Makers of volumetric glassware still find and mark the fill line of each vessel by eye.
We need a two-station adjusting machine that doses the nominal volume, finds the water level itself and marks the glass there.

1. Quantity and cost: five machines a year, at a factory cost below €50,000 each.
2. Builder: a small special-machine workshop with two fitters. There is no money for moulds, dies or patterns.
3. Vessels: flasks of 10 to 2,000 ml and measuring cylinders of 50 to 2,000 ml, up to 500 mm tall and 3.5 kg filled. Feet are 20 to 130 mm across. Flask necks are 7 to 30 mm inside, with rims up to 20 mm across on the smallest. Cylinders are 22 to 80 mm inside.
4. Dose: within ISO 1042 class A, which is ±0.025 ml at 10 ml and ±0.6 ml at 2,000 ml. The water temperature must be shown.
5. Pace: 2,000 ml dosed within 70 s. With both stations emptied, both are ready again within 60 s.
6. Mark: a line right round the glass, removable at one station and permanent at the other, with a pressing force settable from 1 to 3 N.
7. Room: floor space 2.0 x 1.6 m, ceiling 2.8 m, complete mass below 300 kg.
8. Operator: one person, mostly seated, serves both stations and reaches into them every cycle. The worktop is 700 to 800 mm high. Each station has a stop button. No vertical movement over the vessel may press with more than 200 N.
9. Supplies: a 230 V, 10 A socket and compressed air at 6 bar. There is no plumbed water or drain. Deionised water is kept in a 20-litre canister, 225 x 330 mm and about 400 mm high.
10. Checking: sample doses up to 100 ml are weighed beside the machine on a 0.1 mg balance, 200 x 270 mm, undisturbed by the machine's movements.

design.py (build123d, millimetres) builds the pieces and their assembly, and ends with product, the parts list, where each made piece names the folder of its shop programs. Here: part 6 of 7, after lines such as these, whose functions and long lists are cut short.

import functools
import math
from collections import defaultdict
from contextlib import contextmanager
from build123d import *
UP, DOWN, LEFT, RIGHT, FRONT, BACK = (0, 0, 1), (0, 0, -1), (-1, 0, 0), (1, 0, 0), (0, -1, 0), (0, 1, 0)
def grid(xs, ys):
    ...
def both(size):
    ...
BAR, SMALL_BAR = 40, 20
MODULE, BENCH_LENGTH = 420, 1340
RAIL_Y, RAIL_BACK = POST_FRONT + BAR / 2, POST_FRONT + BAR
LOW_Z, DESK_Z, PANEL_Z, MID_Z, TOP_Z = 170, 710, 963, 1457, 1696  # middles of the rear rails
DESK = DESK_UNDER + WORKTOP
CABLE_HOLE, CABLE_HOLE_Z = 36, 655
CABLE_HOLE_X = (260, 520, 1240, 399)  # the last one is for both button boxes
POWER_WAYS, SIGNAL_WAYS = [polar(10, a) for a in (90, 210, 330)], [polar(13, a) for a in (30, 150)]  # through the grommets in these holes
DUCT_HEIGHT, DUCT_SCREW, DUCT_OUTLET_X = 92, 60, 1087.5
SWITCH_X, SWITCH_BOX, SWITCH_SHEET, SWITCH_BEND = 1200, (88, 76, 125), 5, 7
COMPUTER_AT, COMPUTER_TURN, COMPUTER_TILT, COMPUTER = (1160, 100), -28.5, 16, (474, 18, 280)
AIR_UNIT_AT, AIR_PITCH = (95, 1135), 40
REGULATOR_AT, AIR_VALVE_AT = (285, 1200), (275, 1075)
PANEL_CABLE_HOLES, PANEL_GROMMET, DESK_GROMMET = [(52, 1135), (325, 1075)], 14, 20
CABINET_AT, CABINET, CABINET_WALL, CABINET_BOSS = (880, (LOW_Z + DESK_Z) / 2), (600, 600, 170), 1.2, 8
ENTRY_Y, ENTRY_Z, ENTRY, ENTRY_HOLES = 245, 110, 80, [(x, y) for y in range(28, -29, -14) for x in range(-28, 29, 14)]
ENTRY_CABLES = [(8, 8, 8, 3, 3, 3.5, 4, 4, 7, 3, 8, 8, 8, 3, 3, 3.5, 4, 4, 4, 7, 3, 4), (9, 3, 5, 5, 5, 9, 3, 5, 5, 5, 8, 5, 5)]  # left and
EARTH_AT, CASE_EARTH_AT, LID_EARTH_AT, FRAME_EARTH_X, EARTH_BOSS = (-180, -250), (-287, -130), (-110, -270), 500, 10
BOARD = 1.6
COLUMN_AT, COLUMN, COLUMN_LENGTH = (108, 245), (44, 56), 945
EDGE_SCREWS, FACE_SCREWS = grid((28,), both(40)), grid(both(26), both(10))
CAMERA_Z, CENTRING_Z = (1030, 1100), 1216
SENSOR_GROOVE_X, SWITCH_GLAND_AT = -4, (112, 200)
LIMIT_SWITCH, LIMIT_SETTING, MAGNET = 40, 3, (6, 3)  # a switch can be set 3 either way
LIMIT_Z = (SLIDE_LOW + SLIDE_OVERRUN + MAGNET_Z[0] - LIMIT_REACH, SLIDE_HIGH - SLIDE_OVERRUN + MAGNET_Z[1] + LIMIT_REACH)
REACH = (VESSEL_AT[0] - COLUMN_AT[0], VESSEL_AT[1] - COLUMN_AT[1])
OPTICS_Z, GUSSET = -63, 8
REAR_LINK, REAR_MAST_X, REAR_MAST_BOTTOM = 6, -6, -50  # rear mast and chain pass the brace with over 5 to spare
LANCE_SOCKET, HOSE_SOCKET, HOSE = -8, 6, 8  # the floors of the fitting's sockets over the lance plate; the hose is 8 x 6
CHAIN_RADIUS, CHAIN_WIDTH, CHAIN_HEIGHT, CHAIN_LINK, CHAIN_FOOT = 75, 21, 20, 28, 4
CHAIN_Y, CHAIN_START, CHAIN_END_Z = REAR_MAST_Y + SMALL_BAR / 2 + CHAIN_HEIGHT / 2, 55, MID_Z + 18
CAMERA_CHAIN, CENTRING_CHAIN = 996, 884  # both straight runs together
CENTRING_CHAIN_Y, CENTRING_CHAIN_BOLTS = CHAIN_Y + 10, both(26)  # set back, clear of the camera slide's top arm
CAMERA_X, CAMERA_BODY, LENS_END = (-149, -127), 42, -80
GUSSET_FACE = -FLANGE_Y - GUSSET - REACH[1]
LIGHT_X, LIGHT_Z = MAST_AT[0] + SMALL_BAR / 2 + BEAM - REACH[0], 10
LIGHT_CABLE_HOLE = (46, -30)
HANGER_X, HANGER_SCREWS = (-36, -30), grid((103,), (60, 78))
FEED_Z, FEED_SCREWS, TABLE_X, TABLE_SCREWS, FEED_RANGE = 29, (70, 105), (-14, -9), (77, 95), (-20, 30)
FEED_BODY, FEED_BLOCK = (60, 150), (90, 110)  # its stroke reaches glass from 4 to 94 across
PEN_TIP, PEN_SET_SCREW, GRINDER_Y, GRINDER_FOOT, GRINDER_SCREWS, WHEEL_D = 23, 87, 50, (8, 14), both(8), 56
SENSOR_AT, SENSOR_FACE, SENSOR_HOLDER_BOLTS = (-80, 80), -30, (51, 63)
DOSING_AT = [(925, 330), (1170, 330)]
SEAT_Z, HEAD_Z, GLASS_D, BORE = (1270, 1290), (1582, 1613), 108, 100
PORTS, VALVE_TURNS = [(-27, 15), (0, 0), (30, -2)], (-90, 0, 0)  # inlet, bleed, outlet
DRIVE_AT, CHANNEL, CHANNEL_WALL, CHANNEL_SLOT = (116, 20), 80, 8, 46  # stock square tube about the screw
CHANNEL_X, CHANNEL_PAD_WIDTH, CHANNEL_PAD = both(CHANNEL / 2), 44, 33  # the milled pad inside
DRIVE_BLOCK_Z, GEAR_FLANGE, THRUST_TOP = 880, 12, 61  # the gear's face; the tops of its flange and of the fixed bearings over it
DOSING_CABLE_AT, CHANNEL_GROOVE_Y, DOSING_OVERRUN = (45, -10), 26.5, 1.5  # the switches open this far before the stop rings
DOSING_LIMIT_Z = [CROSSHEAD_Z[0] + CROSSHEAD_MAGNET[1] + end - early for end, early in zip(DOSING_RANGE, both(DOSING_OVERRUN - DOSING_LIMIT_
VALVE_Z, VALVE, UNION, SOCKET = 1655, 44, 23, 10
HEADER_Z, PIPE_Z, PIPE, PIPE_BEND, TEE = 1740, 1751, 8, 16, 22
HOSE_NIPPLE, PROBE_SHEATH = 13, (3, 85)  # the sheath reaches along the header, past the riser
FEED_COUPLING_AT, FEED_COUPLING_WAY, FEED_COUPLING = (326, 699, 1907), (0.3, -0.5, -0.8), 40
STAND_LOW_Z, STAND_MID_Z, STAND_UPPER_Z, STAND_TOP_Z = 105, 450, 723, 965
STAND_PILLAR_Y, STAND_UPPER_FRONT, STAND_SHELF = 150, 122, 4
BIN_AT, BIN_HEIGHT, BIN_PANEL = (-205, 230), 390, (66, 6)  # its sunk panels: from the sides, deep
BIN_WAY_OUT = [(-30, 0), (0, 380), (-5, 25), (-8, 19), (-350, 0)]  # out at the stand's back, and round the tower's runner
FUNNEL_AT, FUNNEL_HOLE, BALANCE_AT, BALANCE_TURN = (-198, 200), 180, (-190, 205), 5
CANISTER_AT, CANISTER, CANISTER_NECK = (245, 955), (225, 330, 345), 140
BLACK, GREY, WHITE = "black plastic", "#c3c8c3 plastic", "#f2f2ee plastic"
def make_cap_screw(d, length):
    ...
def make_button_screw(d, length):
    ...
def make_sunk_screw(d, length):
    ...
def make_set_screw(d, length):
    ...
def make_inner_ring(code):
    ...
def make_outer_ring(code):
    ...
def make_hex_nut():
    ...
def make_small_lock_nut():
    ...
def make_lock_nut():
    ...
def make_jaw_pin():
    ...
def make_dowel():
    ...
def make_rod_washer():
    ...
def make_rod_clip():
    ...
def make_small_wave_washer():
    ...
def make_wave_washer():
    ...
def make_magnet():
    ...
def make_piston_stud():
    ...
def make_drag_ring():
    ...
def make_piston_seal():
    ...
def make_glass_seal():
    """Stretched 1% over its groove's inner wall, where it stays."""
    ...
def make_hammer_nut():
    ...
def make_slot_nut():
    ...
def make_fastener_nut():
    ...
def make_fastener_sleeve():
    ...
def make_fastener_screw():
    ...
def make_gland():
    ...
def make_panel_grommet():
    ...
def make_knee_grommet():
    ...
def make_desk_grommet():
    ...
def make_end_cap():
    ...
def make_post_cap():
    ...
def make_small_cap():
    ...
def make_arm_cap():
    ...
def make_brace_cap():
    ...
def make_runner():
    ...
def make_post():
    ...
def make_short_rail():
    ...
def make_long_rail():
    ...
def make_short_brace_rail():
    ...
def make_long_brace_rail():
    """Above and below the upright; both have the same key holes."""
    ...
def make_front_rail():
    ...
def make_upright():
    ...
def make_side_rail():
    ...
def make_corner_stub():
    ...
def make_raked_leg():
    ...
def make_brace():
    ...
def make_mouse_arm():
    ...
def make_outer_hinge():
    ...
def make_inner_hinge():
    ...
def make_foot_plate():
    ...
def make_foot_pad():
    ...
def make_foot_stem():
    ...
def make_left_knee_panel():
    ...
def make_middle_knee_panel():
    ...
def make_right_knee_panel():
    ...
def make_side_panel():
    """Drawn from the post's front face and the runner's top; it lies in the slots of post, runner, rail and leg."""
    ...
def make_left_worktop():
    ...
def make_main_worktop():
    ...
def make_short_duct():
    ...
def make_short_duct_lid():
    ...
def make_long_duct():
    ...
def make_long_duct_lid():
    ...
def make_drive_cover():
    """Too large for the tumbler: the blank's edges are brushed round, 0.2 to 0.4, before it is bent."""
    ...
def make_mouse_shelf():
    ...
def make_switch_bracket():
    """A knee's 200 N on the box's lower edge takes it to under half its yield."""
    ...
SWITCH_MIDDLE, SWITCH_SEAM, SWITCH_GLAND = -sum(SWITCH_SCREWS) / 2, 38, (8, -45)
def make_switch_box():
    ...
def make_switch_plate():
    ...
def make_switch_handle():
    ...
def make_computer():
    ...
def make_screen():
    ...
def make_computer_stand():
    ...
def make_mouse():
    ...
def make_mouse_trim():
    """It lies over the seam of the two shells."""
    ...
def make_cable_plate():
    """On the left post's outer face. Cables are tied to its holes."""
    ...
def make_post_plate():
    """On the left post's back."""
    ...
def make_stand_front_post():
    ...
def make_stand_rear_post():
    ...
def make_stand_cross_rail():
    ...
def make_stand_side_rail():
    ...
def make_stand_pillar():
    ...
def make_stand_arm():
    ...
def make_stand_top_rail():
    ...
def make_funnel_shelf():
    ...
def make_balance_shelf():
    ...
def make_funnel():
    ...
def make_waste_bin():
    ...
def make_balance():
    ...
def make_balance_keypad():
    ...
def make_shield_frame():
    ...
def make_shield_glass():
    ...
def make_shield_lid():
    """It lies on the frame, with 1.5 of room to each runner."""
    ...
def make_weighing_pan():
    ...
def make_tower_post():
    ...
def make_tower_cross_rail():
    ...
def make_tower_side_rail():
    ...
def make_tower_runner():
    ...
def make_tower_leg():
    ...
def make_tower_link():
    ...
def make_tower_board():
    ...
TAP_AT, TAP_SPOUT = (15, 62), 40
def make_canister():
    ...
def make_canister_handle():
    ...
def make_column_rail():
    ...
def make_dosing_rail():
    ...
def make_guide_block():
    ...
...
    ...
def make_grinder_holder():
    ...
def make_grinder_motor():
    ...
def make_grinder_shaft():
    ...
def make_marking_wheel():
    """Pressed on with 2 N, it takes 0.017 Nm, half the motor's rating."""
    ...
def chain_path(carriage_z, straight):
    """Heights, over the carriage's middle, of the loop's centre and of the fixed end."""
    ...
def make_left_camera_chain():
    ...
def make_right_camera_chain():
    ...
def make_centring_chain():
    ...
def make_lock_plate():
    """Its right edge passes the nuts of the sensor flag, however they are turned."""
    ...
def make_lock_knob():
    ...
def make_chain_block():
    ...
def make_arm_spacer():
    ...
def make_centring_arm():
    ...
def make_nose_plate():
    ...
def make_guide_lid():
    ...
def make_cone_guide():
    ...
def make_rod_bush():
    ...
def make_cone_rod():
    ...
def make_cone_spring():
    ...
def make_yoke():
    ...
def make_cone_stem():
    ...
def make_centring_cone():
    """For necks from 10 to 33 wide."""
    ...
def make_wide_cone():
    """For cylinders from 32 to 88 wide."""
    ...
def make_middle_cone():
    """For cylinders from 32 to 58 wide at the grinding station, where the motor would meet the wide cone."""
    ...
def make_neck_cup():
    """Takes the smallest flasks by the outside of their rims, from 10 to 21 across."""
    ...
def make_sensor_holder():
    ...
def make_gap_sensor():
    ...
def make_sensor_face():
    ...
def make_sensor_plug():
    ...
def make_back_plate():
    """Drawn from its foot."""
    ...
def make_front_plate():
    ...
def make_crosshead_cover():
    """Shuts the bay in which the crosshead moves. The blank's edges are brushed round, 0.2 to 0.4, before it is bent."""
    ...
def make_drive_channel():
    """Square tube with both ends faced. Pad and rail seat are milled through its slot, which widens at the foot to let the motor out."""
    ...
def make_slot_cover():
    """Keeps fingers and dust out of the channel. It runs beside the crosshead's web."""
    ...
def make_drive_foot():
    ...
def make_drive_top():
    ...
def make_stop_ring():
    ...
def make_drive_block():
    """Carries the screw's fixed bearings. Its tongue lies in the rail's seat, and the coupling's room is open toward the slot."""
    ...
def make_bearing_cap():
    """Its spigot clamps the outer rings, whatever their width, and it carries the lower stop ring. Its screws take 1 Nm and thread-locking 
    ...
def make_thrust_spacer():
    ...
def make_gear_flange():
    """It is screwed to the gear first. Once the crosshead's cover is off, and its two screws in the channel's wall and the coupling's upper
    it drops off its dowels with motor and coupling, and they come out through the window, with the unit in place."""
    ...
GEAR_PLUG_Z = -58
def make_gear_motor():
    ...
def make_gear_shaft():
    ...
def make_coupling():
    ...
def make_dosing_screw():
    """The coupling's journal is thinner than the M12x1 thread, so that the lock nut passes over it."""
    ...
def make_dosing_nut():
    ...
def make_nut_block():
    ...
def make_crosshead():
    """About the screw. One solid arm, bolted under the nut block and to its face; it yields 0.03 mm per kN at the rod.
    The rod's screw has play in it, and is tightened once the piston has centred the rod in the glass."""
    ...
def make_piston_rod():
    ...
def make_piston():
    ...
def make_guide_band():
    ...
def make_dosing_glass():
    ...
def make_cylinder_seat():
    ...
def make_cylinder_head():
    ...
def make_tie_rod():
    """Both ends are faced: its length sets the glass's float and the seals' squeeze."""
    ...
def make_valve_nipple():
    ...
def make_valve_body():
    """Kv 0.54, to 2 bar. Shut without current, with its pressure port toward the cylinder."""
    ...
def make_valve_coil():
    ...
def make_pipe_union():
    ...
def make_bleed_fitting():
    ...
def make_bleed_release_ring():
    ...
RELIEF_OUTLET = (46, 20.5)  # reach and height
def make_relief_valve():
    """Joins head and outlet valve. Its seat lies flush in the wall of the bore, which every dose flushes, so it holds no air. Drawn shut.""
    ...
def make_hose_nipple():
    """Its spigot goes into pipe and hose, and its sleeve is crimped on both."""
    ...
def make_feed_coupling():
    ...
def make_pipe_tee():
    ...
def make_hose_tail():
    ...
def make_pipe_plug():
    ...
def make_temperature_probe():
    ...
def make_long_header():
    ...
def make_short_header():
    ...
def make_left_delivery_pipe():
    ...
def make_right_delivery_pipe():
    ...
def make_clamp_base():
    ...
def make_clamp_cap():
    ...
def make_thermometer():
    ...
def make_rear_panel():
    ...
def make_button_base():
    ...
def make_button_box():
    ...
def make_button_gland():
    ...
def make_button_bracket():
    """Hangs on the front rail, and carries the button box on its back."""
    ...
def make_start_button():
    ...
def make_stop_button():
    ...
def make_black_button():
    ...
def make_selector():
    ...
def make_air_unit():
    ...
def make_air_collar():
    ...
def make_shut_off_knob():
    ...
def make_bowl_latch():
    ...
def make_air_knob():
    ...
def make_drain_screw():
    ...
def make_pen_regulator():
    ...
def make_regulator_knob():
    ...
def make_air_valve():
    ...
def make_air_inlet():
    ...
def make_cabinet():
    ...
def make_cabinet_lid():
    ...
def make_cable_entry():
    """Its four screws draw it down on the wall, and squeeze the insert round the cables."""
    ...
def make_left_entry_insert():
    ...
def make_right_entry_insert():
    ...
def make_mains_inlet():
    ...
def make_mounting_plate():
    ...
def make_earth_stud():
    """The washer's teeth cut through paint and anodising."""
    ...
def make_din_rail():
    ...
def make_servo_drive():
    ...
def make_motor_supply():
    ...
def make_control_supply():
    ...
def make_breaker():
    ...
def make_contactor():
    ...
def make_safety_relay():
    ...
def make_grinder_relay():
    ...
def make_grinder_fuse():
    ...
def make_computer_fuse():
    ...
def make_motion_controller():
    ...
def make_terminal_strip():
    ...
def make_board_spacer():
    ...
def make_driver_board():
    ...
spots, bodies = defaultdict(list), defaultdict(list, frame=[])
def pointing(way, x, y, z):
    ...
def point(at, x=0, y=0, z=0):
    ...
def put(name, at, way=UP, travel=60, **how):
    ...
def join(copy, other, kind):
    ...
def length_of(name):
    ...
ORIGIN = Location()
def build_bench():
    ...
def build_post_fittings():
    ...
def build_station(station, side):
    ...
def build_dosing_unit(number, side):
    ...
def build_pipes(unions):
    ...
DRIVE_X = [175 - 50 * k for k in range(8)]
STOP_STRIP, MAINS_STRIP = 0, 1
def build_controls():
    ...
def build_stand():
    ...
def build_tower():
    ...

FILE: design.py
def place_containers():
    """To empty the bin, the funnel and the hoses are lifted out, and the bin slides out upright."""
    put("Waste bin", Pos(*BIN_AT), None, path=[[x, y, 0] for x, y in BIN_WAY_OUT])
    funnel_at = Pos(*FUNNEL_AT, STAND_MID_Z + BAR / 2 + STAND_SHELF) * Rot(0, 0, -39)
    join(put("Funnel", funnel_at, None, path=[[0, 0, 175], [0, -350, 0]]), "Funnel shelf-1", "rests")
    put("Feed coupling", pointing(FEED_COUPLING_WAY, *FEED_COUPLING_AT), RIGHT)


# ================================================================ Cables and hoses
cables = []
BEND_FACTOR, FAN_Y = 3.3, 601  # least bend radius in diameters; the plane in which wires cross the cabinet
RUBBER, PVC_GREY, ORANGE, PALE, AIR_BLUE = "black rubber", "#9a9da0 plastic", "#e8682c plastic", "#e4e9e6 plastic", "#3b82d0 plastic"
SAFE_YELLOW = "#f0c020 plastic"
MAINS, DIRECT, EARTH = ("#7a4a28 plastic", "#8fc0ea plastic"), ("#c02830 plastic", "#1d2f6e plastic"), "#8fb838 plastic"  # live and neutral; plus and minus
ENTRY_X = both(CABINET[0] / 2)
free_entries = [ENTRY_HOLES[:len(sizes)] for sizes in ENTRY_CABLES]
free_duct_levels, free_inputs = [DESK + 34 + 8 * k for k in range(5)], grid(range(-70, 71, 12), both(22))


def on(body, at, *corners):
    return [(body, (at * Pos(*c[:3])).position, *c[3:]) for c in corners]


def fixed(*corners):
    return on("frame", ORIGIN, *corners)


def add_cable(d, finish, through):
    cables.append({"d": d, "finish": finish, "through": [[body, [round(v, 2) for v in at], [round(v, 4) for v in way]] for body, at, way in through]})


def lead(d, finish, corners):
    """Straight from corner to corner, and round each of them."""
    ways = [(b[1] - a[1]).normalized() for a, b in zip(corners, corners[1:])]
    through = [(*corners[0][:2], ways[0])]
    for (body, at, *radius), before, after in zip(corners[1:], ways, ways[1:]):
        cut = max(radius + [BEND_FACTOR * d]) * math.tan(math.radians(before.get_angle(after) / 2))
        for place_at, way in ((at - before * cut, before), (at + after * cut, after)):
            if (place_at - through[-1][1]).length > 0.5:
                through.append((body, place_at, way))
    add_cable(d, finish, through + [(*corners[-1][:2], ways[-1])])


def twin_lead(d, finish, corners):
    """Out and back, side by side."""
    for shift in both(0.35 * d):
        lead(d, finish, [(body, at + Vector(shift, shift, shift), *radius) for body, at, *radius in corners])


def hose(d, finish, first, points, last, *socket_floor):
    """Hanging freely through points, and from the last one straight to the floor of its socket, if it has one."""
    ways = [(b[1] - a[1]).normalized() for a, b in zip(points, points[1:])]
    ways = [Vector(first), *(a + b for a, b in zip(ways, ways[1:])), Vector(last), Vector(last)]
    add_cable(d, finish, [(*p, way.normalized()) for p, way in zip([*points, *socket_floor], ways)])


def socket(name, number=0, x=0, z=0):
    return point(spots[name][number], x, z, length_of(name))


def controller_input():
    return socket("Motion controller", 0, *free_inputs.pop())


def board_socket(x, y):
    return point(spots["Driver board"][0], x, y, BOARD + 7)


def board_output(channel):
    return board_socket(9 * (channel - 4.5), 15)


def to_cabinet(side, x, target):
    """From behind the bench, at x, through the left (0) or right (1) entry plate to a socket."""
    up, back = free_entries[side].pop(0)
    y, z, wall, inward = RAIL_BACK + ENTRY_Z + back, CABINET_AT[1] + ENTRY_Y + up, CABINET_AT[0] + ENTRY_X[side], 1 - 2 * side
    x = wall - inward * max(inward * (wall - x), 45)
    return fixed((x, y, z), (wall + inward * 32, y, z), (wall + inward * 75, FAN_Y, z - 30), (target[0], FAN_Y, target[2]), target)


def down_to_cabinet(side, corners, target):
    x, y, _ = corners[-1][1]
    return corners + fixed((x, y, DESK + 70)) + to_cabinet(side, x, target)


def through_knee(hole, offset, target):
    x, z = CABLE_HOLE_X[hole] + offset[0], CABLE_HOLE_Z + offset[1]
    return fixed((x, RAIL_Y - 40, z), (x, RAIL_BACK + 25, z)) + to_cabinet(hole == 2, x, target)


def to_computer(x, y):
    """Into the long duct's window at x, from y behind it, and out of its outlet."""
    z = free_duct_levels.pop()
    back = spots["Computer"][0] * Pos(-90 - 14 * len(free_duct_levels), COMPUTER[1], 60)
    return fixed((x, y, z), (x, RAIL_Y, z), (DUCT_OUTLET_X, RAIL_Y, z), (DUCT_OUTLET_X, 290, z), point(back, y=45), point(back))


def patch(d, finish, start, end):
    lead(d, finish, fixed(start, (start[0], FAN_Y, start[2]), (end[0], FAN_Y, end[2]), end))


def pair(finishes, start, end):
    """Out and back, 2.5 mm2 each."""
    for finish, shift in zip(finishes, both(2.5)):
        patch(3.6, finish, *((x + shift, y, z) for x, y, z in (start, end)))


def through_chain(body, at, straight, across, out, drop):
    """at: the chain's place. From drop under its moving end, over the loop, to just under its fixed end."""
    loop, end = chain_path(at.position.Z, straight)
    radius, rear = CHAIN_RADIUS + out, 2 * CHAIN_RADIUS + out
    bow = [(across, y, loop + radius, radius) for y in (-out, rear)]
    return on(body, at, (across, -out, CHAIN_START - drop)) + on("frame", at, *bow, (across, rear, end - 60))


def wire_camera_slide(station, side):
    slide, carriage = f"{side} camera", Pos(station * MODULE + COLUMN_AT[0], COLUMN_AT[1], CAMERA_Z[station])
    optics, bench = carriage * Pos(*REACH, OPTICS_Z), Pos(station * MODULE, 0, 0)
    chain = lambda across, out, drop: through_chain(slide, carriage * Pos(REAR_MAST_X, CHAIN_Y), CAMERA_CHAIN, across, out, drop)
    usb = on(slide, optics, (CAMERA_X[0] - 26, 1, -8.5), (-196, 1, -8.5), (-196, 40, -36)) + on(slide, carriage, (-74, 20, -99), (REAR_MAST_X - 5, 70, -99), (REAR_MAST_X - 5, 122, -25)) + chain(-5.3, -3.5, 25)
    x, y, _ = usb[-1][1]
    behind = fixed((x, y, DESK + 130), (x + 30, 505, free_duct_levels[-1])) + to_computer(MODULE + 80, 505) if station == 0 else to_computer(x, y)
    lead(5, RUBBER, usb + behind)
    trigger = on(slide, optics, (CAMERA_X[0], 0, 12), (-185, 0, 14, 25), (-205, 60, 34, 45)) + on(slide, carriage, (-82, 15, -92), (REAR_MAST_X, 64, -92), (REAR_MAST_X, 114, -25)) + chain(0, -3.5, 25)
    lead(3.5, RUBBER, down_to_cabinet(0, trigger, controller_input()))
    hole_y, hole_z = LIGHT_CABLE_HOLE[0], LIGHT_Z + LIGHT_CABLE_HOLE[1]
    light = on(slide, optics, (LIGHT_X - BOARD - 1, hole_y, hole_z), (LIGHT_X + 20, hole_y, hole_z), (LIGHT_X + 20, GUSSET_FACE + 14, -36)) + on(slide, carriage, (60, -26, -99), (45, CHAIN_Y, -99)) + chain(5.3, -3.5, 154)
    lead(4, RUBBER, down_to_cabinet(0, light, board_output(8 + station)))
    hole_x, hole_z = PANEL_CABLE_HOLES[1]
    (valve_x, valve_z), (regulator_x, regulator_z), level = AIR_VALVE_AT, REGULATOR_AT, RAIL_BACK - 27
    advance = [(hole_x - 3, 400, hole_z + 2), (hole_x + 10, 400, hole_z + 60), (hole_x + 10, level, regulator_z), (regulator_x + 21, level, regulator_z)]  # from the regulator
    retract = [(hole_x + 3, 380, hole_z + 2), (valve_x + 8, 380, valve_z), (valve_x + 8, RAIL_BACK - 40, valve_z)]  # straight from the valve
    for k, (port, across, source) in enumerate(zip(both(6), (-5.3, 0), (advance, retract))):
        x, _, z = source[0]
        tube = on(f"{side} camera", optics, (HANGER_X[1] + 8, FEED_BODY[1], FEED_Z + port)) + on(slide, carriage, (100, 20, OPTICS_Z + FEED_Z + port), (45, CHAIN_Y - 3.5, -82 + 6 * k)) + chain(across, 3.5, 137 - 6 * k)
        lead(4, AIR_BLUE, tube + fixed((*tuple(tube[-1][1])[:2], z + 60)) + on("frame", bench, (x, 485, z), *source))
    if station:
        top = GRINDER_FOOT[1] + 58
        grinder = on(f"{side} marker", optics, (0, GRINDER_Y, top), (0, GRINDER_Y, top + 18), (26, GRINDER_Y + 30, top + 28)) + on(slide, carriage, (148, 0, 28), (110, 45, -50), (45, CHAIN_Y - 3.5, -68)) + chain(5.3, 3.5, 123)
        lead(4, RUBBER, down_to_cabinet(0, grinder, socket("Grinder relay", z=22)))


def wire_station(station, side):
    bench, column = Pos(station * MODULE, 0, 0), Pos(station * MODULE + COLUMN_AT[0], COLUMN_AT[1], 0)
    for k, offset in enumerate(POWER_WAYS):
        motor = spots["Servo motor"][3 * station + k]
        x, y, z = point(motor, SERVO_PLUG[0], 0, SERVO_PLUG[1])
        aside_at = on("frame", bench, (235, 290, CABLE_HOLE_Z), (235, 345, CABLE_HOLE_Z))[k % 2:] if station else []
        lead(8, ORANGE, fixed((x, y, z), (x, y, CABLE_HOLE_Z)) + aside_at + through_knee(station, offset, socket("Servo drive", 3 * station + k, z=-25)))
    x, groove, face = SENSOR_GROOVE_X, 0.4 - COLUMN[1] / 2, -1.6 - COLUMN[1] / 2
    low, high = (z - LIMIT_SWITCH / 2 for z in LIMIT_Z)
    past = [(x, groove, high), (x, groove, low + 90), (x, face, low + 75), (x - 6, face, low + 55), (x - 6, face, low - 10), (x - 3.1, face, DESK + 50, 15)]
    for way, beside, down in zip(SIGNAL_WAYS, both(1.5)[::-1], ([(x, groove, low), (x, groove, DESK + 50, 15)], past)):  # each slide's switch has an input of its own
        gland_x, gland_y = SWITCH_GLAND_AT[0] + beside, SWITCH_GLAND_AT[1]
        gland = on("frame", bench, (gland_x, gland_y, DESK + 26, 15), (gland_x, gland_y, CABLE_HOLE_Z + 15), (gland_x, 330, CABLE_HOLE_Z + 15))
        twin_lead(1.5, PVC_GREY, on("frame", column, *down) + gland + through_knee(station, way, controller_input()))
    wire_camera_slide(station, side)
    slide, carriage = f"{side} centring", column * Pos(0, 0, CENTRING_Z)
    plug = carriage * Pos(*REACH) * Pos(*SENSOR_AT, SENSOR_FACE + 68)
    sensor = on(slide, plug, (0, 0, 0), (0, 0, 16), (27, 0, 16)) + on(slide, carriage, (69, 70, 30), (56, 95, -20))
    lead(4, ORANGE, down_to_cabinet(0, sensor + through_chain(slide, carriage * Pos(EDGE_SCREWS[0][0], CENTRING_CHAIN_Y), CENTRING_CHAIN, -3, -2, 60), controller_input()))
    (air_x, air_z), (valve_x, valve_z) = PANEL_CABLE_HOLES
    start, way = socket("Button gland", station), POWER_WAYS[1 + station]
    x = CABLE_HOLE_X[3] + way[0]
    buttons = fixed(start, (x, *start[1:]), (x, start[1], CABLE_HOLE_Z - 25))  # down in front of the rail, and back under it
    lead(7, PVC_GREY, buttons + through_knee(3, way, socket("Terminal strip", STOP_STRIP, 20 - 40 * station, -9)))
    coil = on("frame", bench, (AIR_VALVE_AT[0] + 30, RAIL_BACK - 18, valve_z - 3.5), (valve_x, RAIL_BACK - 18, valve_z - 3.5), (valve_x, 465, valve_z - 3.5), (valve_x, 465, PANEL_Z), (120, 480, PANEL_Z - 15))
    lead(3, RUBBER, down_to_cabinet(0, coil, board_output(6 + station)))
    inlet = point(spots["Air inlet"][0], 24 * station - 12, 12, 12)
    lead(5, AIR_BLUE, on("frame", bench, (AIR_UNIT_AT[0] - 24, RAIL_BACK - 27, air_z), (air_x, RAIL_BACK - 27, air_z), (air_x, 500, air_z), (air_x, 500, 380)) + fixed((inlet[0], 500, 300), (*inlet[:2], 250), inlet))
    y, (x, z), (valve_x, valve_z) = RAIL_BACK - 27, REGULATOR_AT, AIR_VALVE_AT
    lead(4, AIR_BLUE, on("frame", bench, (AIR_UNIT_AT[0] + 2 * AIR_PITCH + 22, y, air_z), (215, y, air_z), (245, y + 10, air_z), (valve_x, y + 10, air_z), (valve_x, y + 10, valve_z + 9)))  # line pressure
    lead(4, AIR_BLUE, on("frame", bench, (valve_x - 8, RAIL_BACK - 40, valve_z), (valve_x - 8, 385, valve_z), (x - 50, 385, valve_z), (x - 50, 400, z - 50), (x - 50, y, z), (x - 21, y, z)))  # on to the regulator


def wire_dosing_unit(number):
    at, (x, y) = Pos(*DOSING_AT[number]), DOSING_CABLE_AT
    plug = (DRIVE_AT[0] - 52, DRIVE_AT[1])
    motor = on("frame", at, (*plug, DRIVE_BLOCK_Z + GEAR_PLUG_Z - 18), (*plug, DESK + 55), (x - 3, y, DESK + 14), (x - 3, y, CABLE_HOLE_Z))
    lead(9, RUBBER, motor + through_knee(2, POWER_WAYS[1 + number], socket("Servo drive", 6 + number, z=-25)))
    groove, (low, high) = (DRIVE_AT[0] + CHANNEL_X[0] + 0.4, DRIVE_AT[1] + CHANNEL_GROOVE_Y), DOSING_LIMIT_Z
    for side_step in both(0.9):  # out and back: the piston's two switches lie in series on one input
        lead(1.6, RUBBER, on("frame", at, *((groove[0], groove[1] + side_step, z) for z in (high - LIMIT_SWITCH / 2, low + LIMIT_SWITCH / 2))))
    beside = (groove[0] - 4, DRIVE_AT[1] + CHANNEL / 2 - 2)  # past the motor's window
    switches = on("frame", at, (*groove, low - LIMIT_SWITCH / 2), (*groove, low - 35), (beside[0], groove[1], low - 52), (*beside, low - 75), (*beside, DESK + 60), (x + 5, y, DESK + 14), (x + 5, y, CABLE_HOLE_Z + 20))
    lead(3, RUBBER, switches + through_knee(2, SIGNAL_WAYS[number], controller_input()))
    for k, (port, turn) in enumerate(zip(PORTS, VALVE_TURNS)):
        coil, low, x = at * Pos(*port, VALVE_Z + VALVE / 2) * Rot(0, 0, turn), HEAD_Z[1] + 12, (-45, 48, 56)[k]
        loop = on("frame", coil, (0, -92, 0), (0, -112, 0), (0, -112, low - VALVE_Z - VALVE / 2))
        behind = on("frame", at, (x, port[1] if k == 0 else -50, low), (x, 135 + 6 * k, low), (x, 135 + 6 * k, DESK + 130))
        lead(5, RUBBER, down_to_cabinet(1, loop + behind + fixed((CABLE_HOLE_X[2] + 30, 490, DESK + 125 - 7 * k)), board_output(3 * number + k)))
    (x, y), (relief_x, relief_y), relief_z = PORTS[1], PORTS[2], HEAD_Z[1] + RELIEF_OUTLET[1]
    bleed = [(x, y, VALVE_Z + VALVE + 10), (x, y, PIPE_Z + 14, 35), (x, 160, PIPE_Z + 14, 35)]
    relief = [(relief_x, relief_y + RELIEF_OUTLET[0] - 8, relief_z), (relief_x, 176, relief_z, 40)]
    for k, (d, drain) in enumerate(((6, bleed), (HOSE, relief))):
        z, bin_x, (x, y, *_) = DESK + 15 + 9 * (2 * k + number), BIN_AT[0] + 30 + 10 * (2 * k + number), drain[-1]
        to_bin = fixed((-60, 520 + 10 * k, z, 60), (bin_x, 540, BIN_HEIGHT + 12, 40), (bin_x, BIN_AT[1] + 90, BIN_HEIGHT + 12), (bin_x, BIN_AT[1] + 90, BIN_HEIGHT - 80))
        lead(d, PALE, on("frame", at, *drain, (x + 40 - 16 * k, y + 5, z, 40)) + to_bin)


def wire_cabinet():
    strip = lambda k, row=-1: socket("Terminal strip", MAINS_STRIP, 50 - 20 * k, 9 * row)
    inlet = point(spots["Mains inlet"][0], z=-24)
    lead(7, PVC_GREY, fixed(inlet, (inlet[0] - 30, *inlet[1:]), (strip(5)[0], inlet[1], strip(5)[2]), strip(5)))
    gland = spots["Switch box"][0] * Pos(*SWITCH_GLAND, SWITCH_MIDDLE + SWITCH_BOX[2] / 2 + 16)
    top = point(gland, z=28)
    lead(8, PVC_GREY, fixed(point(gland), top, (SWITCH_X + 72, *top[1:]), (SWITCH_X + 72, 300, CABLE_HOLE_Z + 10)) + through_knee(2, POWER_WAYS[0], strip(4, 1)))
    case, plate, lid, frame = (socket("Earth stud", k) for k in range(4))
    for start, end in ((strip(5, 1), case), (strip(3), plate), (strip(1, 1), socket("Control supply", x=-15, z=-35)), (strip(2, 1), socket("Motor supply", x=-15, z=-35))):
        patch(4, EARTH, start, end)
    slack = lid[1] - 40
    lead(4, EARTH, fixed(lid, (lid[0], slack, lid[2]), (lid[0] + 140, slack, lid[2]), (lid[0] + 140, slack, strip(1)[2]), (strip(1)[0], slack, strip(1)[2]), strip(1)))
    inward = to_cabinet(0, FRAME_EARTH_X, strip(3, 1))
    lead(4, EARTH, fixed(frame, (frame[0], inward[0][1].Y, frame[2])) + inward)
    safety, contactor = lambda x, z: socket("Safety relay", 0, x, z), lambda k, x, z: socket("Contactor", k, x, z)
    for start, end in ((strip(0), socket("Breaker", z=20)), (socket("Breaker", z=-20), socket("Control supply", z=-35)),
                       (socket("Breaker", z=-8), contactor(1, 0, -22)), (contactor(1, 0, 22), contactor(0, 0, 22)), (contactor(0, 0, -22), socket("Motor supply", z=-35))):
        pair(MAINS, start, end)
    for start, end in (
            (socket("Motor supply", z=35), socket("Servo drive", 3, z=-8)),
            (socket("Control supply", z=35), controller_input()), (socket("Control supply", z=20), safety(0, -32)), (socket("Control supply", z=-10), socket("Servo drive", 0, z=-8)),
            (safety(-12, -20), contactor(0, -12, -8)), (safety(-12, -8), contactor(1, -12, -8)), (safety(12, -8), board_socket(-49, -14)),
            (socket("Control supply", x=-20, z=5), socket("Computer fuse", z=-15)), (socket("Control supply", x=-20, z=28), socket("Grinder fuse", z=-15)),
            (socket("Grinder fuse", z=15), safety(12, -20)), (safety(-12, 4), socket("Grinder relay", z=-22))):
        pair(DIRECT, start, end)
    for start, end in ((safety(-15, 18), contactor(0, 15, 8)), (contactor(0, -15, 8), contactor(1, 15, 8)), (contactor(1, -15, 8), safety(-15, 30))):  # the feedback loop
        patch(2.5, DIRECT[1], start, end)
    for end in (board_socket(0, -17.5), socket("Servo drive", 0, z=35), socket("Grinder relay"), safety(12, 6), socket("Terminal strip", STOP_STRIP, 45, 9)):
        patch(6, PVC_GREY, controller_input(), end)
    patch(6, PVC_GREY, socket("Terminal strip", STOP_STRIP, -20, 9), safety(12, 18))
    patch(4, SAFE_YELLOW, safety(12, 30), socket("Servo drive", len(DRIVE_X) - 1, -6, 36))
    for k in range(len(DRIVE_X) - 1):
        pair(DIRECT, socket("Servo drive", k, -6, 5), socket("Servo drive", k + 1, 6, 5))
        patch(5, PVC_GREY, socket("Servo drive", k, -6, 22), socket("Servo drive", k + 1, 6, 22))
        patch(4, SAFE_YELLOW, socket("Servo drive", k, -12, 36), socket("Servo drive", k + 1, 12, 36))
    for k, target in enumerate((controller_input(), socket("Computer fuse", z=15))):
        x = CABLE_HOLE_X[2] + 10 * k
        lead(5, RUBBER, to_cabinet(1, x, target)[::-1] + to_computer(x, 500))


def lay_hoses():
    canister = spots["Canister"][0]
    tap, tail = point(canister, TAP_AT[0], -CANISTER[1] / 2 - 34, TAP_AT[1] - TAP_SPOUT), point(spots["Hose tail"][0], z=46)
    upper, lower = (point(spots["Feed coupling"][0], z=z) for z in both(FEED_COUPLING / 2))
    hose(12, "#dde4ec plastic", (0.05, -0.1, -1), fixed(tap, (285, 738, 2010), upper), FEED_COUPLING_WAY)
    hose(12, "#dde4ec plastic", FEED_COUPLING_WAY, fixed(lower, (355, 590, 1805), (430, 520, 1760), (605, 500, 1750), (835, 460, 1790), (960, 420, 1845), (1036, 376, 1872), tail), DOWN)
    hose(30, "#c9cde6 plastic", (0.3, 0, 1), fixed(point(canister, -50, 15, 320), (262, 955, 2482), (345, 930, 2503), (425, 880, 2465), (470, 820, 2370), (468, 770, 2255), (428, 732, 2075), (335, 700, 1675), (300, 690, 1440),
                                                   (175, 680, 960), (15, 655, 555), (-75, 590, 430), (-170, 480, 408), (-205, 360, 408), (-215, 225, 320)), (0, -0.6, -1))
    loops = ([(243, 400, 1856), (272, 350, 1864), (270, 240, 1833), (252, 50, 1771), (257, -12, 1811), (239, 32, 1862)],
             [(692, 425, 1861), (721, 375, 1870), (731, 260, 1819), (733, 130, 1776), (733, 45, 1842), (693, 40, 1916), (662, 70, 1926)])
    for station, (side, loop) in enumerate(zip(("left", "right"), loops)):
        mouth, floor = (point(spots["Lance fitting"][station], z=z) for z in (FITTING_ENDS[1] + 4, HOSE_SOCKET))
        hose(HOSE, PALE, UP, fixed(point(spots["Hose nipple"][1 - station], z=HOSE_NIPPLE), *loop[:2]) + on(f"{side} camera", ORIGIN, *loop[2:], mouth), DOWN, *on(f"{side} camera", ORIGIN, floor))
    x, y, z = point(spots["Temperature probe"][0], 168)
    hose(4, "#8d8f78 plastic", RIGHT, fixed((x, y, z), (x + 45, y, z - 25), (x + 5, y + 5, z - 65), point(spots["Thermometer"][0], z=135)), DOWN)
    balance = spots["Balance"][0]
    sag = fixed(point(balance, 0, 250, 30), point(balance, 0, 320, 30), (-260, 560, 560, 60), (-60, 560, 600, 80), (60, 505, free_duct_levels[-1], 60))
    lead(4, WHITE, sag + to_computer(MODULE + 65, 505))


def lay_cables():
    for station, side in enumerate(("left", "right")):
        wire_station(station, side)
        wire_dosing_unit(station)
    wire_cabinet()
    lay_hoses()


def build():
    build_bench()
    for station, side in enumerate(("left", "right")):
        build_station(station, side)
    build_pipes([build_dosing_unit(number, side) for number, side in enumerate(("left", "right"))])
    build_controls()
    build_post_fittings()
    build_stand()
    build_tower()
    place_containers()
    lay_cables()

if __name__ == "__main__":
    build()
    assembly = Compound(children=[
        *[at * make_runner() for at in spots["Runner"]],  # Runner
        *[at * make_post() for at in spots["Post"]],  # Post
        *[at * make_slot_nut() for at in spots["Slot nut"]],  # Slot nut
        *[at * make_foot_plate() for at in spots["Foot plate"]],  # Foot plate
        *[at * make_foot_pad() for at in spots["Foot pad"]],  # Foot pad
        *[at * make_foot_stem() for at in spots["Foot stem"]],  # Foot stem
        *[at * make_end_cap() for at in spots["End cap"]],  # End cap
        *[at * make_tower_link() for at in spots["Tower link"]],  # Tower link
        *[at * make_long_rail() for at in spots["Long rail"]],  # Long rail
        *[at * make_short_rail() for at in spots["Short rail"]],  # Short rail
        *[at * make_fastener_sleeve() for at in spots["Fastener sleeve"]],  # Fastener sleeve
        *[at * make_fastener_screw() for at in spots["Fastener screw"]],  # Fastener screw
        *[at * make_fastener_nut() for at in spots["Fastener nut"]],  # Fastener nut
        *[at * make_left_knee_panel() for at in spots["Left knee panel"]],  # Left knee panel
        *[at * make_middle_knee_panel() for at in spots["Middle knee panel"]],  # Middle knee panel
        *[at * make_right_knee_panel() for at in spots["Right knee panel"]],  # Right knee panel
        *[at * make_knee_grommet() for at in spots["Knee grommet"]],  # Knee grommet
        *[at * make_side_panel() for at in spots["Side panel"]],  # Side panel
        *[at * make_side_rail() for at in spots["Side rail"]],  # Side rail
        *[at * make_corner_stub() for at in spots["Corner stub"]],  # Corner stub
        *[at * make_front_rail() for at in spots["Front rail"]],  # Front rail
        *[at * make_mouse_arm() for at in spots["Mouse arm"]],  # Mouse arm
        *[at * make_arm_cap() for at in spots["Arm cap"]],  # Arm cap
        *[at * make_outer_hinge() for at in spots["Outer hinge"]],  # Outer hinge
        *[at * make_raked_leg() for at in spots["Raked leg"]],  # Raked leg
        *[at * make_inner_hinge() for at in spots["Inner hinge"]],  # Inner hinge
        *[at * make_hammer_nut() for at in spots["Hammer nut"]],  # Hammer nut
        *[at * make_left_worktop() for at in spots["Left worktop"]],  # Left worktop
        *[at * make_short_duct() for at in spots["Short duct"]],  # Short duct
        *[at * make_short_duct_lid() for at in spots["Short duct lid"]],  # Short duct lid
        *[at * make_main_worktop() for at in spots["Main worktop"]],  # Main worktop
        *[at * make_long_duct() for at in spots["Long duct"]],  # Long duct
        *[at * make_long_duct_lid() for at in spots["Long duct lid"]],  # Long duct lid
        *[at * make_long_brace_rail() for at in spots["Long brace rail"]],  # Long brace rail
        *[at * make_brace() for at in spots["Brace"]],  # Brace
        *[at * make_brace_cap() for at in spots["Brace cap"]],  # Brace cap
        *[at * make_upright() for at in spots["Upright"]],  # Upright
        *[at * make_short_brace_rail() for at in spots["Short brace rail"]],  # Short brace rail
        *[at * make_post_cap() for at in spots["Post cap"]],  # Post cap
        *[at * make_spindle_housing() for at in spots["Spindle housing"]],  # Spindle housing
        *[at * make_spindle() for at in spots["Spindle"]],  # Spindle
        *[at * make_large_pulley() for at in spots["Large pulley"]],  # Large pulley
        *[at * make_lock_nut() for at in spots["Lock nut"]],  # Lock nut
        *[at * make_chuck_body() for at in spots["Chuck body"]],  # Chuck body
        *[at * make_drag_ring() for at in spots["Drag ring"]],  # Drag ring
        *[at * make_jaw() for at in spots["Jaw"]],  # Jaw
        *[at * make_jaw_pin() for at in spots["Jaw pin"]],  # Jaw pin
        *[at * make_grip_buffer() for at in spots["Grip buffer"]],  # Grip buffer
        *[at * make_scroll_ring() for at in spots["Scroll ring"]],  # Scroll ring
        *[at * make_column() for at in spots["Column"]],  # Column
        *[at * make_column_rail() for at in spots["Column rail"]],  # Column rail
        *[at * make_guide_block() for at in spots["Guide block"]],  # Guide block
        *[at * make_carriage() for at in spots["Carriage"]],  # Carriage
        *[at * make_bumper() for at in spots["Bumper"]],  # Bumper
        *[at * make_slide_screw() for at in spots["Slide screw"]],  # Slide screw
        *[at * make_slide_nut() for at in spots["Slide nut"]],  # Slide nut
        *[at * make_foot_block() for at in spots["Foot block"]],  # Foot block
        *[at * make_dowel() for at in spots["Dowel"]],  # Dowel
        *[at * make_stop_post() for at in spots["Stop post"]],  # Stop post
        *[at * make_small_wave_washer() for at in spots["Small wave washer"]],  # Small wave washer
        *[at * make_top_block() for at in spots["Top block"]],  # Top block
        *[at * make_top_stop_post() for at in spots["Top stop post"]],  # Top stop post
        *[at * make_column_cover() for at in spots["Column cover"]],  # Column cover
        *[at * make_small_pulley() for at in spots["Small pulley"]],  # Small pulley
        *[at * make_small_lock_nut() for at in spots["Small lock nut"]],  # Small lock nut
        *[at * make_limit_switch() for at in spots["Limit switch"]],  # Limit switch
        *[at * make_gland() for at in spots["Gland"]],  # Gland
        *[at * make_motor_plate() for at in spots["Motor plate"]],  # Motor plate
        *[at * make_motor_post() for at in spots["Motor post"]],  # Motor post
        *[at * make_servo_motor() for at in spots["Servo motor"]],  # Servo motor
        *[at * make_servo_shaft() for at in spots["Servo shaft"]],  # Servo shaft
        *[at * make_motor_slide() for at in spots["Motor slide"]],  # Motor slide
        *[at * make_slide_belt() for at in spots["Slide belt"]],  # Slide belt
        *[at * make_chuck_belt() for at in spots["Chuck belt"]],  # Chuck belt
        *[at * make_drive_cover() for at in spots["Drive cover"]],  # Drive cover
        *[at * make_lock_plate() for at in spots["Lock plate"]],  # Lock plate
        *[at * make_magnet() for at in spots["Magnet"]],  # Magnet
        *[at * make_lock_knob() for at in spots["Lock knob"]],  # Lock knob
        *[at * make_gusset() for at in spots["Gusset"]],  # Gusset
        *[at * make_camera_arm() for at in spots["Camera arm"]],  # Camera arm
        *[at * make_camera_holder() for at in spots["Camera holder"]],  # Camera holder
        *[at * make_camera() for at in spots["Camera"]],  # Camera
        *[at * make_camera_plug() for at in spots["Camera plug"]],  # Camera plug
        *[at * make_rear_link() for at in spots["Rear link"]],  # Rear link
        *[at * make_mast() for at in spots["Mast"]],  # Mast
        *[at * make_small_cap() for at in spots["Small cap"]],  # Small cap
        *[at * make_sensor_flag() for at in spots["Sensor flag"]],  # Sensor flag
        *[at * make_hex_nut() for at in spots["Hex nut"]],  # Hex nut

        *[at * make_beam() for at in spots["Beam"]],  # Beam
        *[at * make_stage_post() for at in spots["Stage post"]],  # Stage post
        *[at * make_height_stage() for at in spots["Height stage"]],  # Height stage
        *[at * make_stage_knob() for at in spots["Stage knob"]],  # Stage knob
        *[at * make_feed_hanger() for at in spots["Feed hanger"]],  # Feed hanger
        *[at * make_air_slide() for at in spots["Air slide"]],  # Air slide
        *[at * make_air_slide_table() for at in spots["Air slide table"]],  # Air slide table
        *[at * make_pen_holder() for at in spots["Pen holder"]],  # Pen holder
        *[at * make_pen() for at in spots["Pen"]],  # Pen
        *[at * make_light_back() for at in spots["Light back"]],  # Light back
        *[at * make_light_board() for at in spots["Light board"]],  # Light board
        *[at * make_light_frame() for at in spots["Light frame"]],  # Light frame
        *[at * make_opal_pane() for at in spots["Opal pane"]],  # Opal pane
        *[at * make_shade_strip() for at in spots["Shade strip"]],  # Shade strip
        *[at * make_top_arm() for at in spots["Top arm"]],  # Top arm
        *[at * make_top_tie() for at in spots["Top tie"]],  # Top tie
        *[at * make_rear_mast() for at in spots["Rear mast"]],  # Rear mast
        *[at * make_lance_plate() for at in spots["Lance plate"]],  # Lance plate
        *[at * make_measuring_cylinder() for at in spots["Measuring cylinder"]],  # Measuring cylinder
        *[at * make_arm_spacer() for at in spots["Arm spacer"]],  # Arm spacer
        *[at * make_centring_arm() for at in spots["Centring arm"]],  # Centring arm
        *[at * make_sensor_holder() for at in spots["Sensor holder"]],  # Sensor holder
        *[at * make_gap_sensor() for at in spots["Gap sensor"]],  # Gap sensor
        *[at * make_sensor_face() for at in spots["Sensor face"]],  # Sensor face
        *[at * make_sensor_plug() for at in spots["Sensor plug"]],  # Sensor plug
        *[at * make_nose_plate() for at in spots["Nose plate"]],  # Nose plate
        *[at * make_cone_guide() for at in spots["Cone guide"]],  # Cone guide
        *[at * make_rod_bush() for at in spots["Rod bush"]],  # Rod bush
        *[at * make_cone_rod() for at in spots["Cone rod"]],  # Cone rod
        *[at * make_rod_clip() for at in spots["Rod clip"]],  # Rod clip
        *[at * make_cone_spring() for at in spots["Cone spring"]],  # Cone spring
        *[at * make_yoke() for at in spots["Yoke"]],  # Yoke
        *[at * make_cone_stem() for at in spots["Cone stem"]],  # Cone stem
        *[at * make_centring_cone() for at in spots["Centring cone"]],  # Centring cone
        *[at * make_guide_lid() for at in spots["Guide lid"]],  # Guide lid
        *[at * make_rear_panel() for at in spots["Rear panel"]],  # Rear panel
        *[at * make_panel_grommet() for at in spots["Panel grommet"]],  # Panel grommet
        *[at * make_start_button() for at in spots["Start button"]],  # Start button
        *[at * make_black_button() for at in spots["Black button"]],  # Black button
        *[at * make_selector() for at in spots["Selector"]],  # Selector
        *[at * make_stop_button() for at in spots["Stop button"]],  # Stop button
        *[at * make_button_gland() for at in spots["Button gland"]],  # Button gland
        *[at * make_button_base() for at in spots["Button base"]],  # Button base
        *[at * make_button_box() for at in spots["Button box"]],  # Button box
        *[at * make_shut_off_knob() for at in spots["Shut off knob"]],  # Shut off knob
        *[at * make_air_collar() for at in spots["Air collar"]],  # Air collar
        *[at * make_air_knob() for at in spots["Air knob"]],  # Air knob
        *[at * make_air_unit() for at in spots["Air unit"]],  # Air unit
        *[at * make_bowl_latch() for at in spots["Bowl latch"]],  # Bowl latch
        *[at * make_drain_screw() for at in spots["Drain screw"]],  # Drain screw
        *[at * make_pen_regulator() for at in spots["Pen regulator"]],  # Pen regulator
        *[at * make_regulator_knob() for at in spots["Regulator knob"]],  # Regulator knob
        *[at * make_air_valve() for at in spots["Air valve"]],  # Air valve
        *[at * make_left_camera_chain() for at in spots["Left camera chain"]],  # Left camera chain
        *[at * make_chain_block() for at in spots["Chain block"]],  # Chain block
        *[at * make_centring_chain() for at in spots["Centring chain"]],  # Centring chain
        *[at * make_lance() for at in spots["Lance"]],  # Lance
        *[at * make_jet_tip() for at in spots["Jet tip"]],  # Jet tip
        *[at * make_fine_tip() for at in spots["Fine tip"]],  # Fine tip
        *[at * make_lance_collet() for at in spots["Lance collet"]],  # Lance collet
        *[at * make_hose_release_ring() for at in spots["Hose release ring"]],  # Hose release ring
        *[at * make_lance_fitting() for at in spots["Lance fitting"]],  # Lance fitting
        *[at * make_grinder_holder() for at in spots["Grinder holder"]],  # Grinder holder
        *[at * make_grinder_motor() for at in spots["Grinder motor"]],  # Grinder motor
        *[at * make_grinder_shaft() for at in spots["Grinder shaft"]],  # Grinder shaft
        *[at * make_marking_wheel() for at in spots["Marking wheel"]],  # Marking wheel
        *[at * make_flask() for at in spots["Flask"]],  # Flask
        *[at * make_right_camera_chain() for at in spots["Right camera chain"]],  # Right camera chain
        *[at * make_desk_grommet() for at in spots["Desk grommet"]],  # Desk grommet
        *[at * make_drive_channel() for at in spots["Drive channel"]],  # Drive channel
        *[at * make_dosing_rail() for at in spots["Dosing rail"]],  # Dosing rail
        *[at * make_drive_block() for at in spots["Drive block"]],  # Drive block
        *[at * make_bearing_cap() for at in spots["Bearing cap"]],  # Bearing cap
        *[at * make_stop_ring() for at in spots["Stop ring"]],  # Stop ring
        *[at * make_nut_block() for at in spots["Nut block"]],  # Nut block
        *[at * make_crosshead() for at in spots["Crosshead"]],  # Crosshead
        *[at * make_dosing_screw() for at in spots["Dosing screw"]],  # Dosing screw
        *[at * make_dosing_nut() for at in spots["Dosing nut"]],  # Dosing nut
        *[at * make_thrust_spacer() for at in spots["Thrust spacer"]],  # Thrust spacer
        *[at * make_gear_motor() for at in spots["Gear motor"]],  # Gear motor
        *[at * make_gear_shaft() for at in spots["Gear shaft"]],  # Gear shaft
        *[at * make_coupling() for at in spots["Coupling"]],  # Coupling
        *[at * make_gear_flange() for at in spots["Gear flange"]],  # Gear flange
        *[at * make_drive_foot() for at in spots["Drive foot"]],  # Drive foot
        *[at * make_drive_top() for at in spots["Drive top"]],  # Drive top
        *[at * make_wave_washer() for at in spots["Wave washer"]],  # Wave washer
        *[at * make_slot_cover() for at in spots["Slot cover"]],  # Slot cover
        *[at * make_front_plate() for at in spots["Front plate"]],  # Front plate
        *[at * make_back_plate() for at in spots["Back plate"]],  # Back plate
        *[at * make_cylinder_seat() for at in spots["Cylinder seat"]],  # Cylinder seat
        *[at * make_tie_rod() for at in spots["Tie rod"]],  # Tie rod
        *[at * make_glass_seal() for at in spots["Glass seal"]],  # Glass seal
        *[at * make_dosing_glass() for at in spots["Dosing glass"]],  # Dosing glass
        *[at * make_piston() for at in spots["Piston"]],  # Piston
        *[at * make_guide_band() for at in spots["Guide band"]],  # Guide band
        *[at * make_piston_seal() for at in spots["Piston seal"]],  # Piston seal
        *[at * make_piston_stud() for at in spots["Piston stud"]],  # Piston stud
        *[at * make_piston_rod() for at in spots["Piston rod"]],  # Piston rod
        *[at * make_cylinder_head() for at in spots["Cylinder head"]],  # Cylinder head
        *[at * make_rod_washer() for at in spots["Rod washer"]],  # Rod washer
        *[at * make_relief_valve() for at in spots["Relief valve"]],  # Relief valve
        *[at * make_valve_nipple() for at in spots["Valve nipple"]],  # Valve nipple
        *[at * make_valve_body() for at in spots["Valve body"]],  # Valve body
        *[at * make_valve_coil() for at in spots["Valve coil"]],  # Valve coil
        *[at * make_pipe_union() for at in spots["Pipe union"]],  # Pipe union
        *[at * make_bleed_release_ring() for at in spots["Bleed release ring"]],  # Bleed release ring
        *[at * make_bleed_fitting() for at in spots["Bleed fitting"]],  # Bleed fitting
        *[at * make_pipe_tee() for at in spots["Pipe tee"]],  # Pipe tee
        *[at * make_pipe_plug() for at in spots["Pipe plug"]],  # Pipe plug
        *[at * make_long_header() for at in spots["Long header"]],  # Long header
        *[at * make_short_header() for at in spots["Short header"]],  # Short header
        *[at * make_temperature_probe() for at in spots["Temperature probe"]],  # Temperature probe
        *[at * make_hose_tail() for at in spots["Hose tail"]],  # Hose tail
        *[at * make_clamp_base() for at in spots["Clamp base"]],  # Clamp base
        *[at * make_right_delivery_pipe() for at in spots["Right delivery pipe"]],  # Right delivery pipe
        *[at * make_hose_nipple() for at in spots["Hose nipple"]],  # Hose nipple
        *[at * make_left_delivery_pipe() for at in spots["Left delivery pipe"]],  # Left delivery pipe
        *[at * make_clamp_cap() for at in spots["Clamp cap"]],  # Clamp cap
        *[at * make_thermometer() for at in spots["Thermometer"]],  # Thermometer
        *[at * make_cabinet() for at in spots["Cabinet"]],  # Cabinet
        *[at * make_cable_entry() for at in spots["Cable entry"]],  # Cable entry
        *[at * make_left_entry_insert() for at in spots["Left entry insert"]],  # Left entry insert
        *[at * make_right_entry_insert() for at in spots["Right entry insert"]],  # Right entry insert
        *[at * make_mains_inlet() for at in spots["Mains inlet"]],  # Mains inlet
        *[at * make_earth_stud() for at in spots["Earth stud"]],  # Earth stud
        *[at * make_mounting_plate() for at in spots["Mounting plate"]],  # Mounting plate
        *[at * make_din_rail() for at in spots["Din rail"]],  # Din rail
        *[at * make_servo_drive() for at in spots["Servo drive"]],  # Servo drive
        *[at * make_motion_controller() for at in spots["Motion controller"]],  # Motion controller
        *[at * make_terminal_strip() for at in spots["Terminal strip"]],  # Terminal strip
        *[at * make_safety_relay() for at in spots["Safety relay"]],  # Safety relay
        *[at * make_grinder_relay() for at in spots["Grinder relay"]],  # Grinder relay
        *[at * make_grinder_fuse() for at in spots["Grinder fuse"]],  # Grinder fuse
        *[at * make_computer_fuse() for at in spots["Computer fuse"]],  # Computer fuse
        *[at * make_contactor() for at in spots["Contactor"]],  # Contactor
        *[at * make_motor_supply() for at in spots["Motor supply"]],  # Motor supply
        *[at * make_control_supply() for at in spots["Control supply"]],  # Control supply
        *[at * make_breaker() for at in spots["Breaker"]],  # Breaker
        *[at * make_board_spacer() for at in spots["Board spacer"]],  # Board spacer
        *[at * make_driver_board() for at in spots["Driver board"]],  # Driver board
        *[at * make_cabinet_lid() for at in spots["Cabinet lid"]],  # Cabinet lid
        *[at * make_air_inlet() for at in spots["Air inlet"]],  # Air inlet
        *[at * make_switch_bracket() for at in spots["Switch bracket"]],  # Switch bracket
        *[at * make_switch_box() for at in spots["Switch box"]],  # Switch box
        *[at * make_switch_plate() for at in spots["Switch plate"]],  # Switch plate
        *[at * make_switch_handle() for at in spots["Switch handle"]],  # Switch handle
        *[at * make_mouse_shelf() for at in spots["Mouse shelf"]],  # Mouse shelf
        *[at * make_mouse() for at in spots["Mouse"]],  # Mouse
        *[at * make_mouse_trim() for at in spots["Mouse trim"]],  # Mouse trim
        *[at * make_computer_stand() for at in spots["Computer stand"]],  # Computer stand
        *[at * make_computer() for at in spots["Computer"]],  # Computer
        *[at * make_screen() for at in spots["Screen"]],  # Screen
        *[at * make_cable_plate() for at in spots["Cable plate"]],  # Cable plate
        *[at * make_post_plate() for at in spots["Post plate"]],  # Post plate
        *[at * make_wide_cone() for at in spots["Wide cone"]],  # Wide cone
        *[at * make_middle_cone() for at in spots["Middle cone"]],  # Middle cone
        *[at * make_button_bracket() for at in spots["Button bracket"]],  # Button bracket
        *[at * make_crosshead_cover() for at in spots["Crosshead cover"]],  # Crosshead cover
        *[at * make_neck_cup() for at in spots["Neck cup"]],  # Neck cup
        *[at * make_stand_front_post() for at in spots["Stand front post"]],  # Stand front post
        *[at * make_stand_side_rail() for at in spots["Stand side rail"]],  # Stand side rail
        *[at * make_stand_rear_post() for at in spots["Stand rear post"]],  # Stand rear post
        *[at * make_stand_cross_rail() for at in spots["Stand cross rail"]],  # Stand cross rail
        *[at * make_funnel_shelf() for at in spots["Funnel shelf"]],  # Funnel shelf
        *[at * make_stand_arm() for at in spots["Stand arm"]],  # Stand arm
        *[at * make_stand_pillar() for at in spots["Stand pillar"]],  # Stand pillar
        *[at * make_balance_shelf() for at in spots["Balance shelf"]],  # Balance shelf
        *[at * make_stand_top_rail() for at in spots["Stand top rail"]],  # Stand top rail
        *[at * make_balance() for at in spots["Balance"]],  # Balance
        *[at * make_shield_frame() for at in spots["Shield frame"]],  # Shield frame
        *[at * make_shield_glass() for at in spots["Shield glass"]],  # Shield glass
        *[at * make_shield_lid() for at in spots["Shield lid"]],  # Shield lid
        *[at * make_balance_keypad() for at in spots["Balance keypad"]],  # Balance keypad
        *[at * make_weighing_pan() for at in spots["Weighing pan"]],  # Weighing pan
        *[at * make_tower_runner() for at in spots["Tower runner"]],  # Tower runner
        *[at * make_tower_post() for at in spots["Tower post"]],  # Tower post
        *[at * make_tower_leg() for at in spots["Tower leg"]],  # Tower leg
        *[at * make_tower_cross_rail() for at in spots["Tower cross rail"]],  # Tower cross rail
        *[at * make_tower_side_rail() for at in spots["Tower side rail"]],  # Tower side rail
        *[at * make_tower_board() for at in spots["Tower board"]],  # Tower board
        *[at * make_canister_handle() for at in spots["Canister handle"]],  # Canister handle
        *[at * make_canister() for at in spots["Canister"]],  # Canister
        *[at * make_waste_bin() for at in spots["Waste bin"]],  # Waste bin
        *[at * make_funnel() for at in spots["Funnel"]],  # Funnel
        *[at * make_feed_coupling() for at in spots["Feed coupling"]],  # Feed coupling
        *[at * make_inner_ring("688") for at in spots["Bearing 688 inner ring"]],  # Bearing 688 inner ring
        *[at * make_outer_ring("688") for at in spots["Bearing 688 outer ring"]],  # Bearing 688 outer ring
        *[at * make_inner_ring("6001") for at in spots["Bearing 6001 inner ring"]],  # Bearing 6001 inner ring
        *[at * make_outer_ring("6001") for at in spots["Bearing 6001 outer ring"]],  # Bearing 6001 outer ring
        *[at * make_inner_ring("6800") for at in spots["Bearing 6800 inner ring"]],  # Bearing 6800 inner ring
        *[at * make_outer_ring("6800") for at in spots["Bearing 6800 outer ring"]],  # Bearing 6800 outer ring
        *[at * make_inner_ring("6804") for at in spots["Bearing 6804 inner ring"]],  # Bearing 6804 inner ring
        *[at * make_outer_ring("6804") for at in spots["Bearing 6804 outer ring"]],  # Bearing 6804 outer ring
        *[at * make_inner_ring("7001") for at in spots["Bearing 7001 inner ring"]],  # Bearing 7001 inner ring
        *[at * make_outer_ring("7001") for at in spots["Bearing 7001 outer ring"]],  # Bearing 7001 outer ring
        *[at * make_button_screw(3, 5) for at in spots["Button screw M3x5"]],  # Button screw M3x5
        *[at * make_button_screw(3, 6) for at in spots["Button screw M3x6"]],  # Button screw M3x6
        *[at * make_button_screw(3, 8) for at in spots["Button screw M3x8"]],  # Button screw M3x8
        *[at * make_button_screw(3, 10) for at in spots["Button screw M3x10"]],  # Button screw M3x10
        *[at * make_button_screw(4, 6) for at in spots["Button screw M4x6"]],  # Button screw M4x6
        *[at * make_button_screw(4, 10) for at in spots["Button screw M4x10"]],  # Button screw M4x10
        *[at * make_button_screw(4, 12) for at in spots["Button screw M4x12"]],  # Button screw M4x12
        *[at * make_button_screw(4, 20) for at in spots["Button screw M4x20"]],  # Button screw M4x20
        *[at * make_button_screw(4, 25) for at in spots["Button screw M4x25"]],  # Button screw M4x25
        *[at * make_button_screw(4, 30) for at in spots["Button screw M4x30"]],  # Button screw M4x30
        *[at * make_button_screw(5, 10) for at in spots["Button screw M5x10"]],  # Button screw M5x10
        *[at * make_button_screw(5, 12) for at in spots["Button screw M5x12"]],  # Button screw M5x12
        *[at * make_button_screw(5, 14) for at in spots["Button screw M5x14"]],  # Button screw M5x14
        *[at * make_button_screw(5, 16) for at in spots["Button screw M5x16"]],  # Button screw M5x16
        *[at * make_button_screw(5, 20) for at in spots["Button screw M5x20"]],  # Button screw M5x20
        *[at * make_button_screw(5, 35) for at in spots["Button screw M5x35"]],  # Button screw M5x35
        *[at * make_button_screw(8, 16) for at in spots["Button screw M8x16"]],  # Button screw M8x16
        *[at * make_button_screw(8, 20) for at in spots["Button screw M8x20"]],  # Button screw M8x20
        *[at * make_button_screw(8, 60) for at in spots["Button screw M8x60"]],  # Button screw M8x60
        *[at * make_cap_screw(3, 6) for at in spots["Cap screw M3x6"]],  # Cap screw M3x6
        *[at * make_cap_screw(3, 10) for at in spots["Cap screw M3x10"]],  # Cap screw M3x10
        *[at * make_cap_screw(3, 12) for at in spots["Cap screw M3x12"]],  # Cap screw M3x12
        *[at * make_cap_screw(3, 20) for at in spots["Cap screw M3x20"]],  # Cap screw M3x20
        *[at * make_cap_screw(4, 12) for at in spots["Cap screw M4x12"]],  # Cap screw M4x12
        *[at * make_cap_screw(4, 16) for at in spots["Cap screw M4x16"]],  # Cap screw M4x16
        *[at * make_cap_screw(4, 20) for at in spots["Cap screw M4x20"]],  # Cap screw M4x20
        *[at * make_cap_screw(4, 25) for at in spots["Cap screw M4x25"]],  # Cap screw M4x25
        *[at * make_cap_screw(4, 30) for at in spots["Cap screw M4x30"]],  # Cap screw M4x30
        *[at * make_cap_screw(4, 40) for at in spots["Cap screw M4x40"]],  # Cap screw M4x40
        *[at * make_cap_screw(5, 16) for at in spots["Cap screw M5x16"]],  # Cap screw M5x16
        *[at * make_cap_screw(5, 20) for at in spots["Cap screw M5x20"]],  # Cap screw M5x20
        *[at * make_cap_screw(5, 25) for at in spots["Cap screw M5x25"]],  # Cap screw M5x25
        *[at * make_cap_screw(5, 30) for at in spots["Cap screw M5x30"]],  # Cap screw M5x30
        *[at * make_cap_screw(5, 50) for at in spots["Cap screw M5x50"]],  # Cap screw M5x50
        *[at * make_cap_screw(5, 55) for at in spots["Cap screw M5x55"]],  # Cap screw M5x55
        *[at * make_cap_screw(6, 25) for at in spots["Cap screw M6x25"]],  # Cap screw M6x25
        *[at * make_cap_screw(6, 30) for at in spots["Cap screw M6x30"]],  # Cap screw M6x30
        *[at * make_cap_screw(8, 25) for at in spots["Cap screw M8x25"]],  # Cap screw M8x25
        *[at * make_set_screw(3, 4) for at in spots["Set screw M3x4"]],  # Set screw M3x4
        *[at * make_set_screw(3, 12) for at in spots["Set screw M3x12"]],  # Set screw M3x12
        *[at * make_set_screw(4, 6) for at in spots["Set screw M4x6"]],  # Set screw M4x6
        *[at * make_set_screw(5, 8) for at in spots["Set screw M5x8"]],  # Set screw M5x8
        *[at * make_sunk_screw(3, 10) for at in spots["Sunk screw M3x10"]],  # Sunk screw M3x10
        *[at * make_sunk_screw(4, 10) for at in spots["Sunk screw M4x10"]],  # Sunk screw M4x10
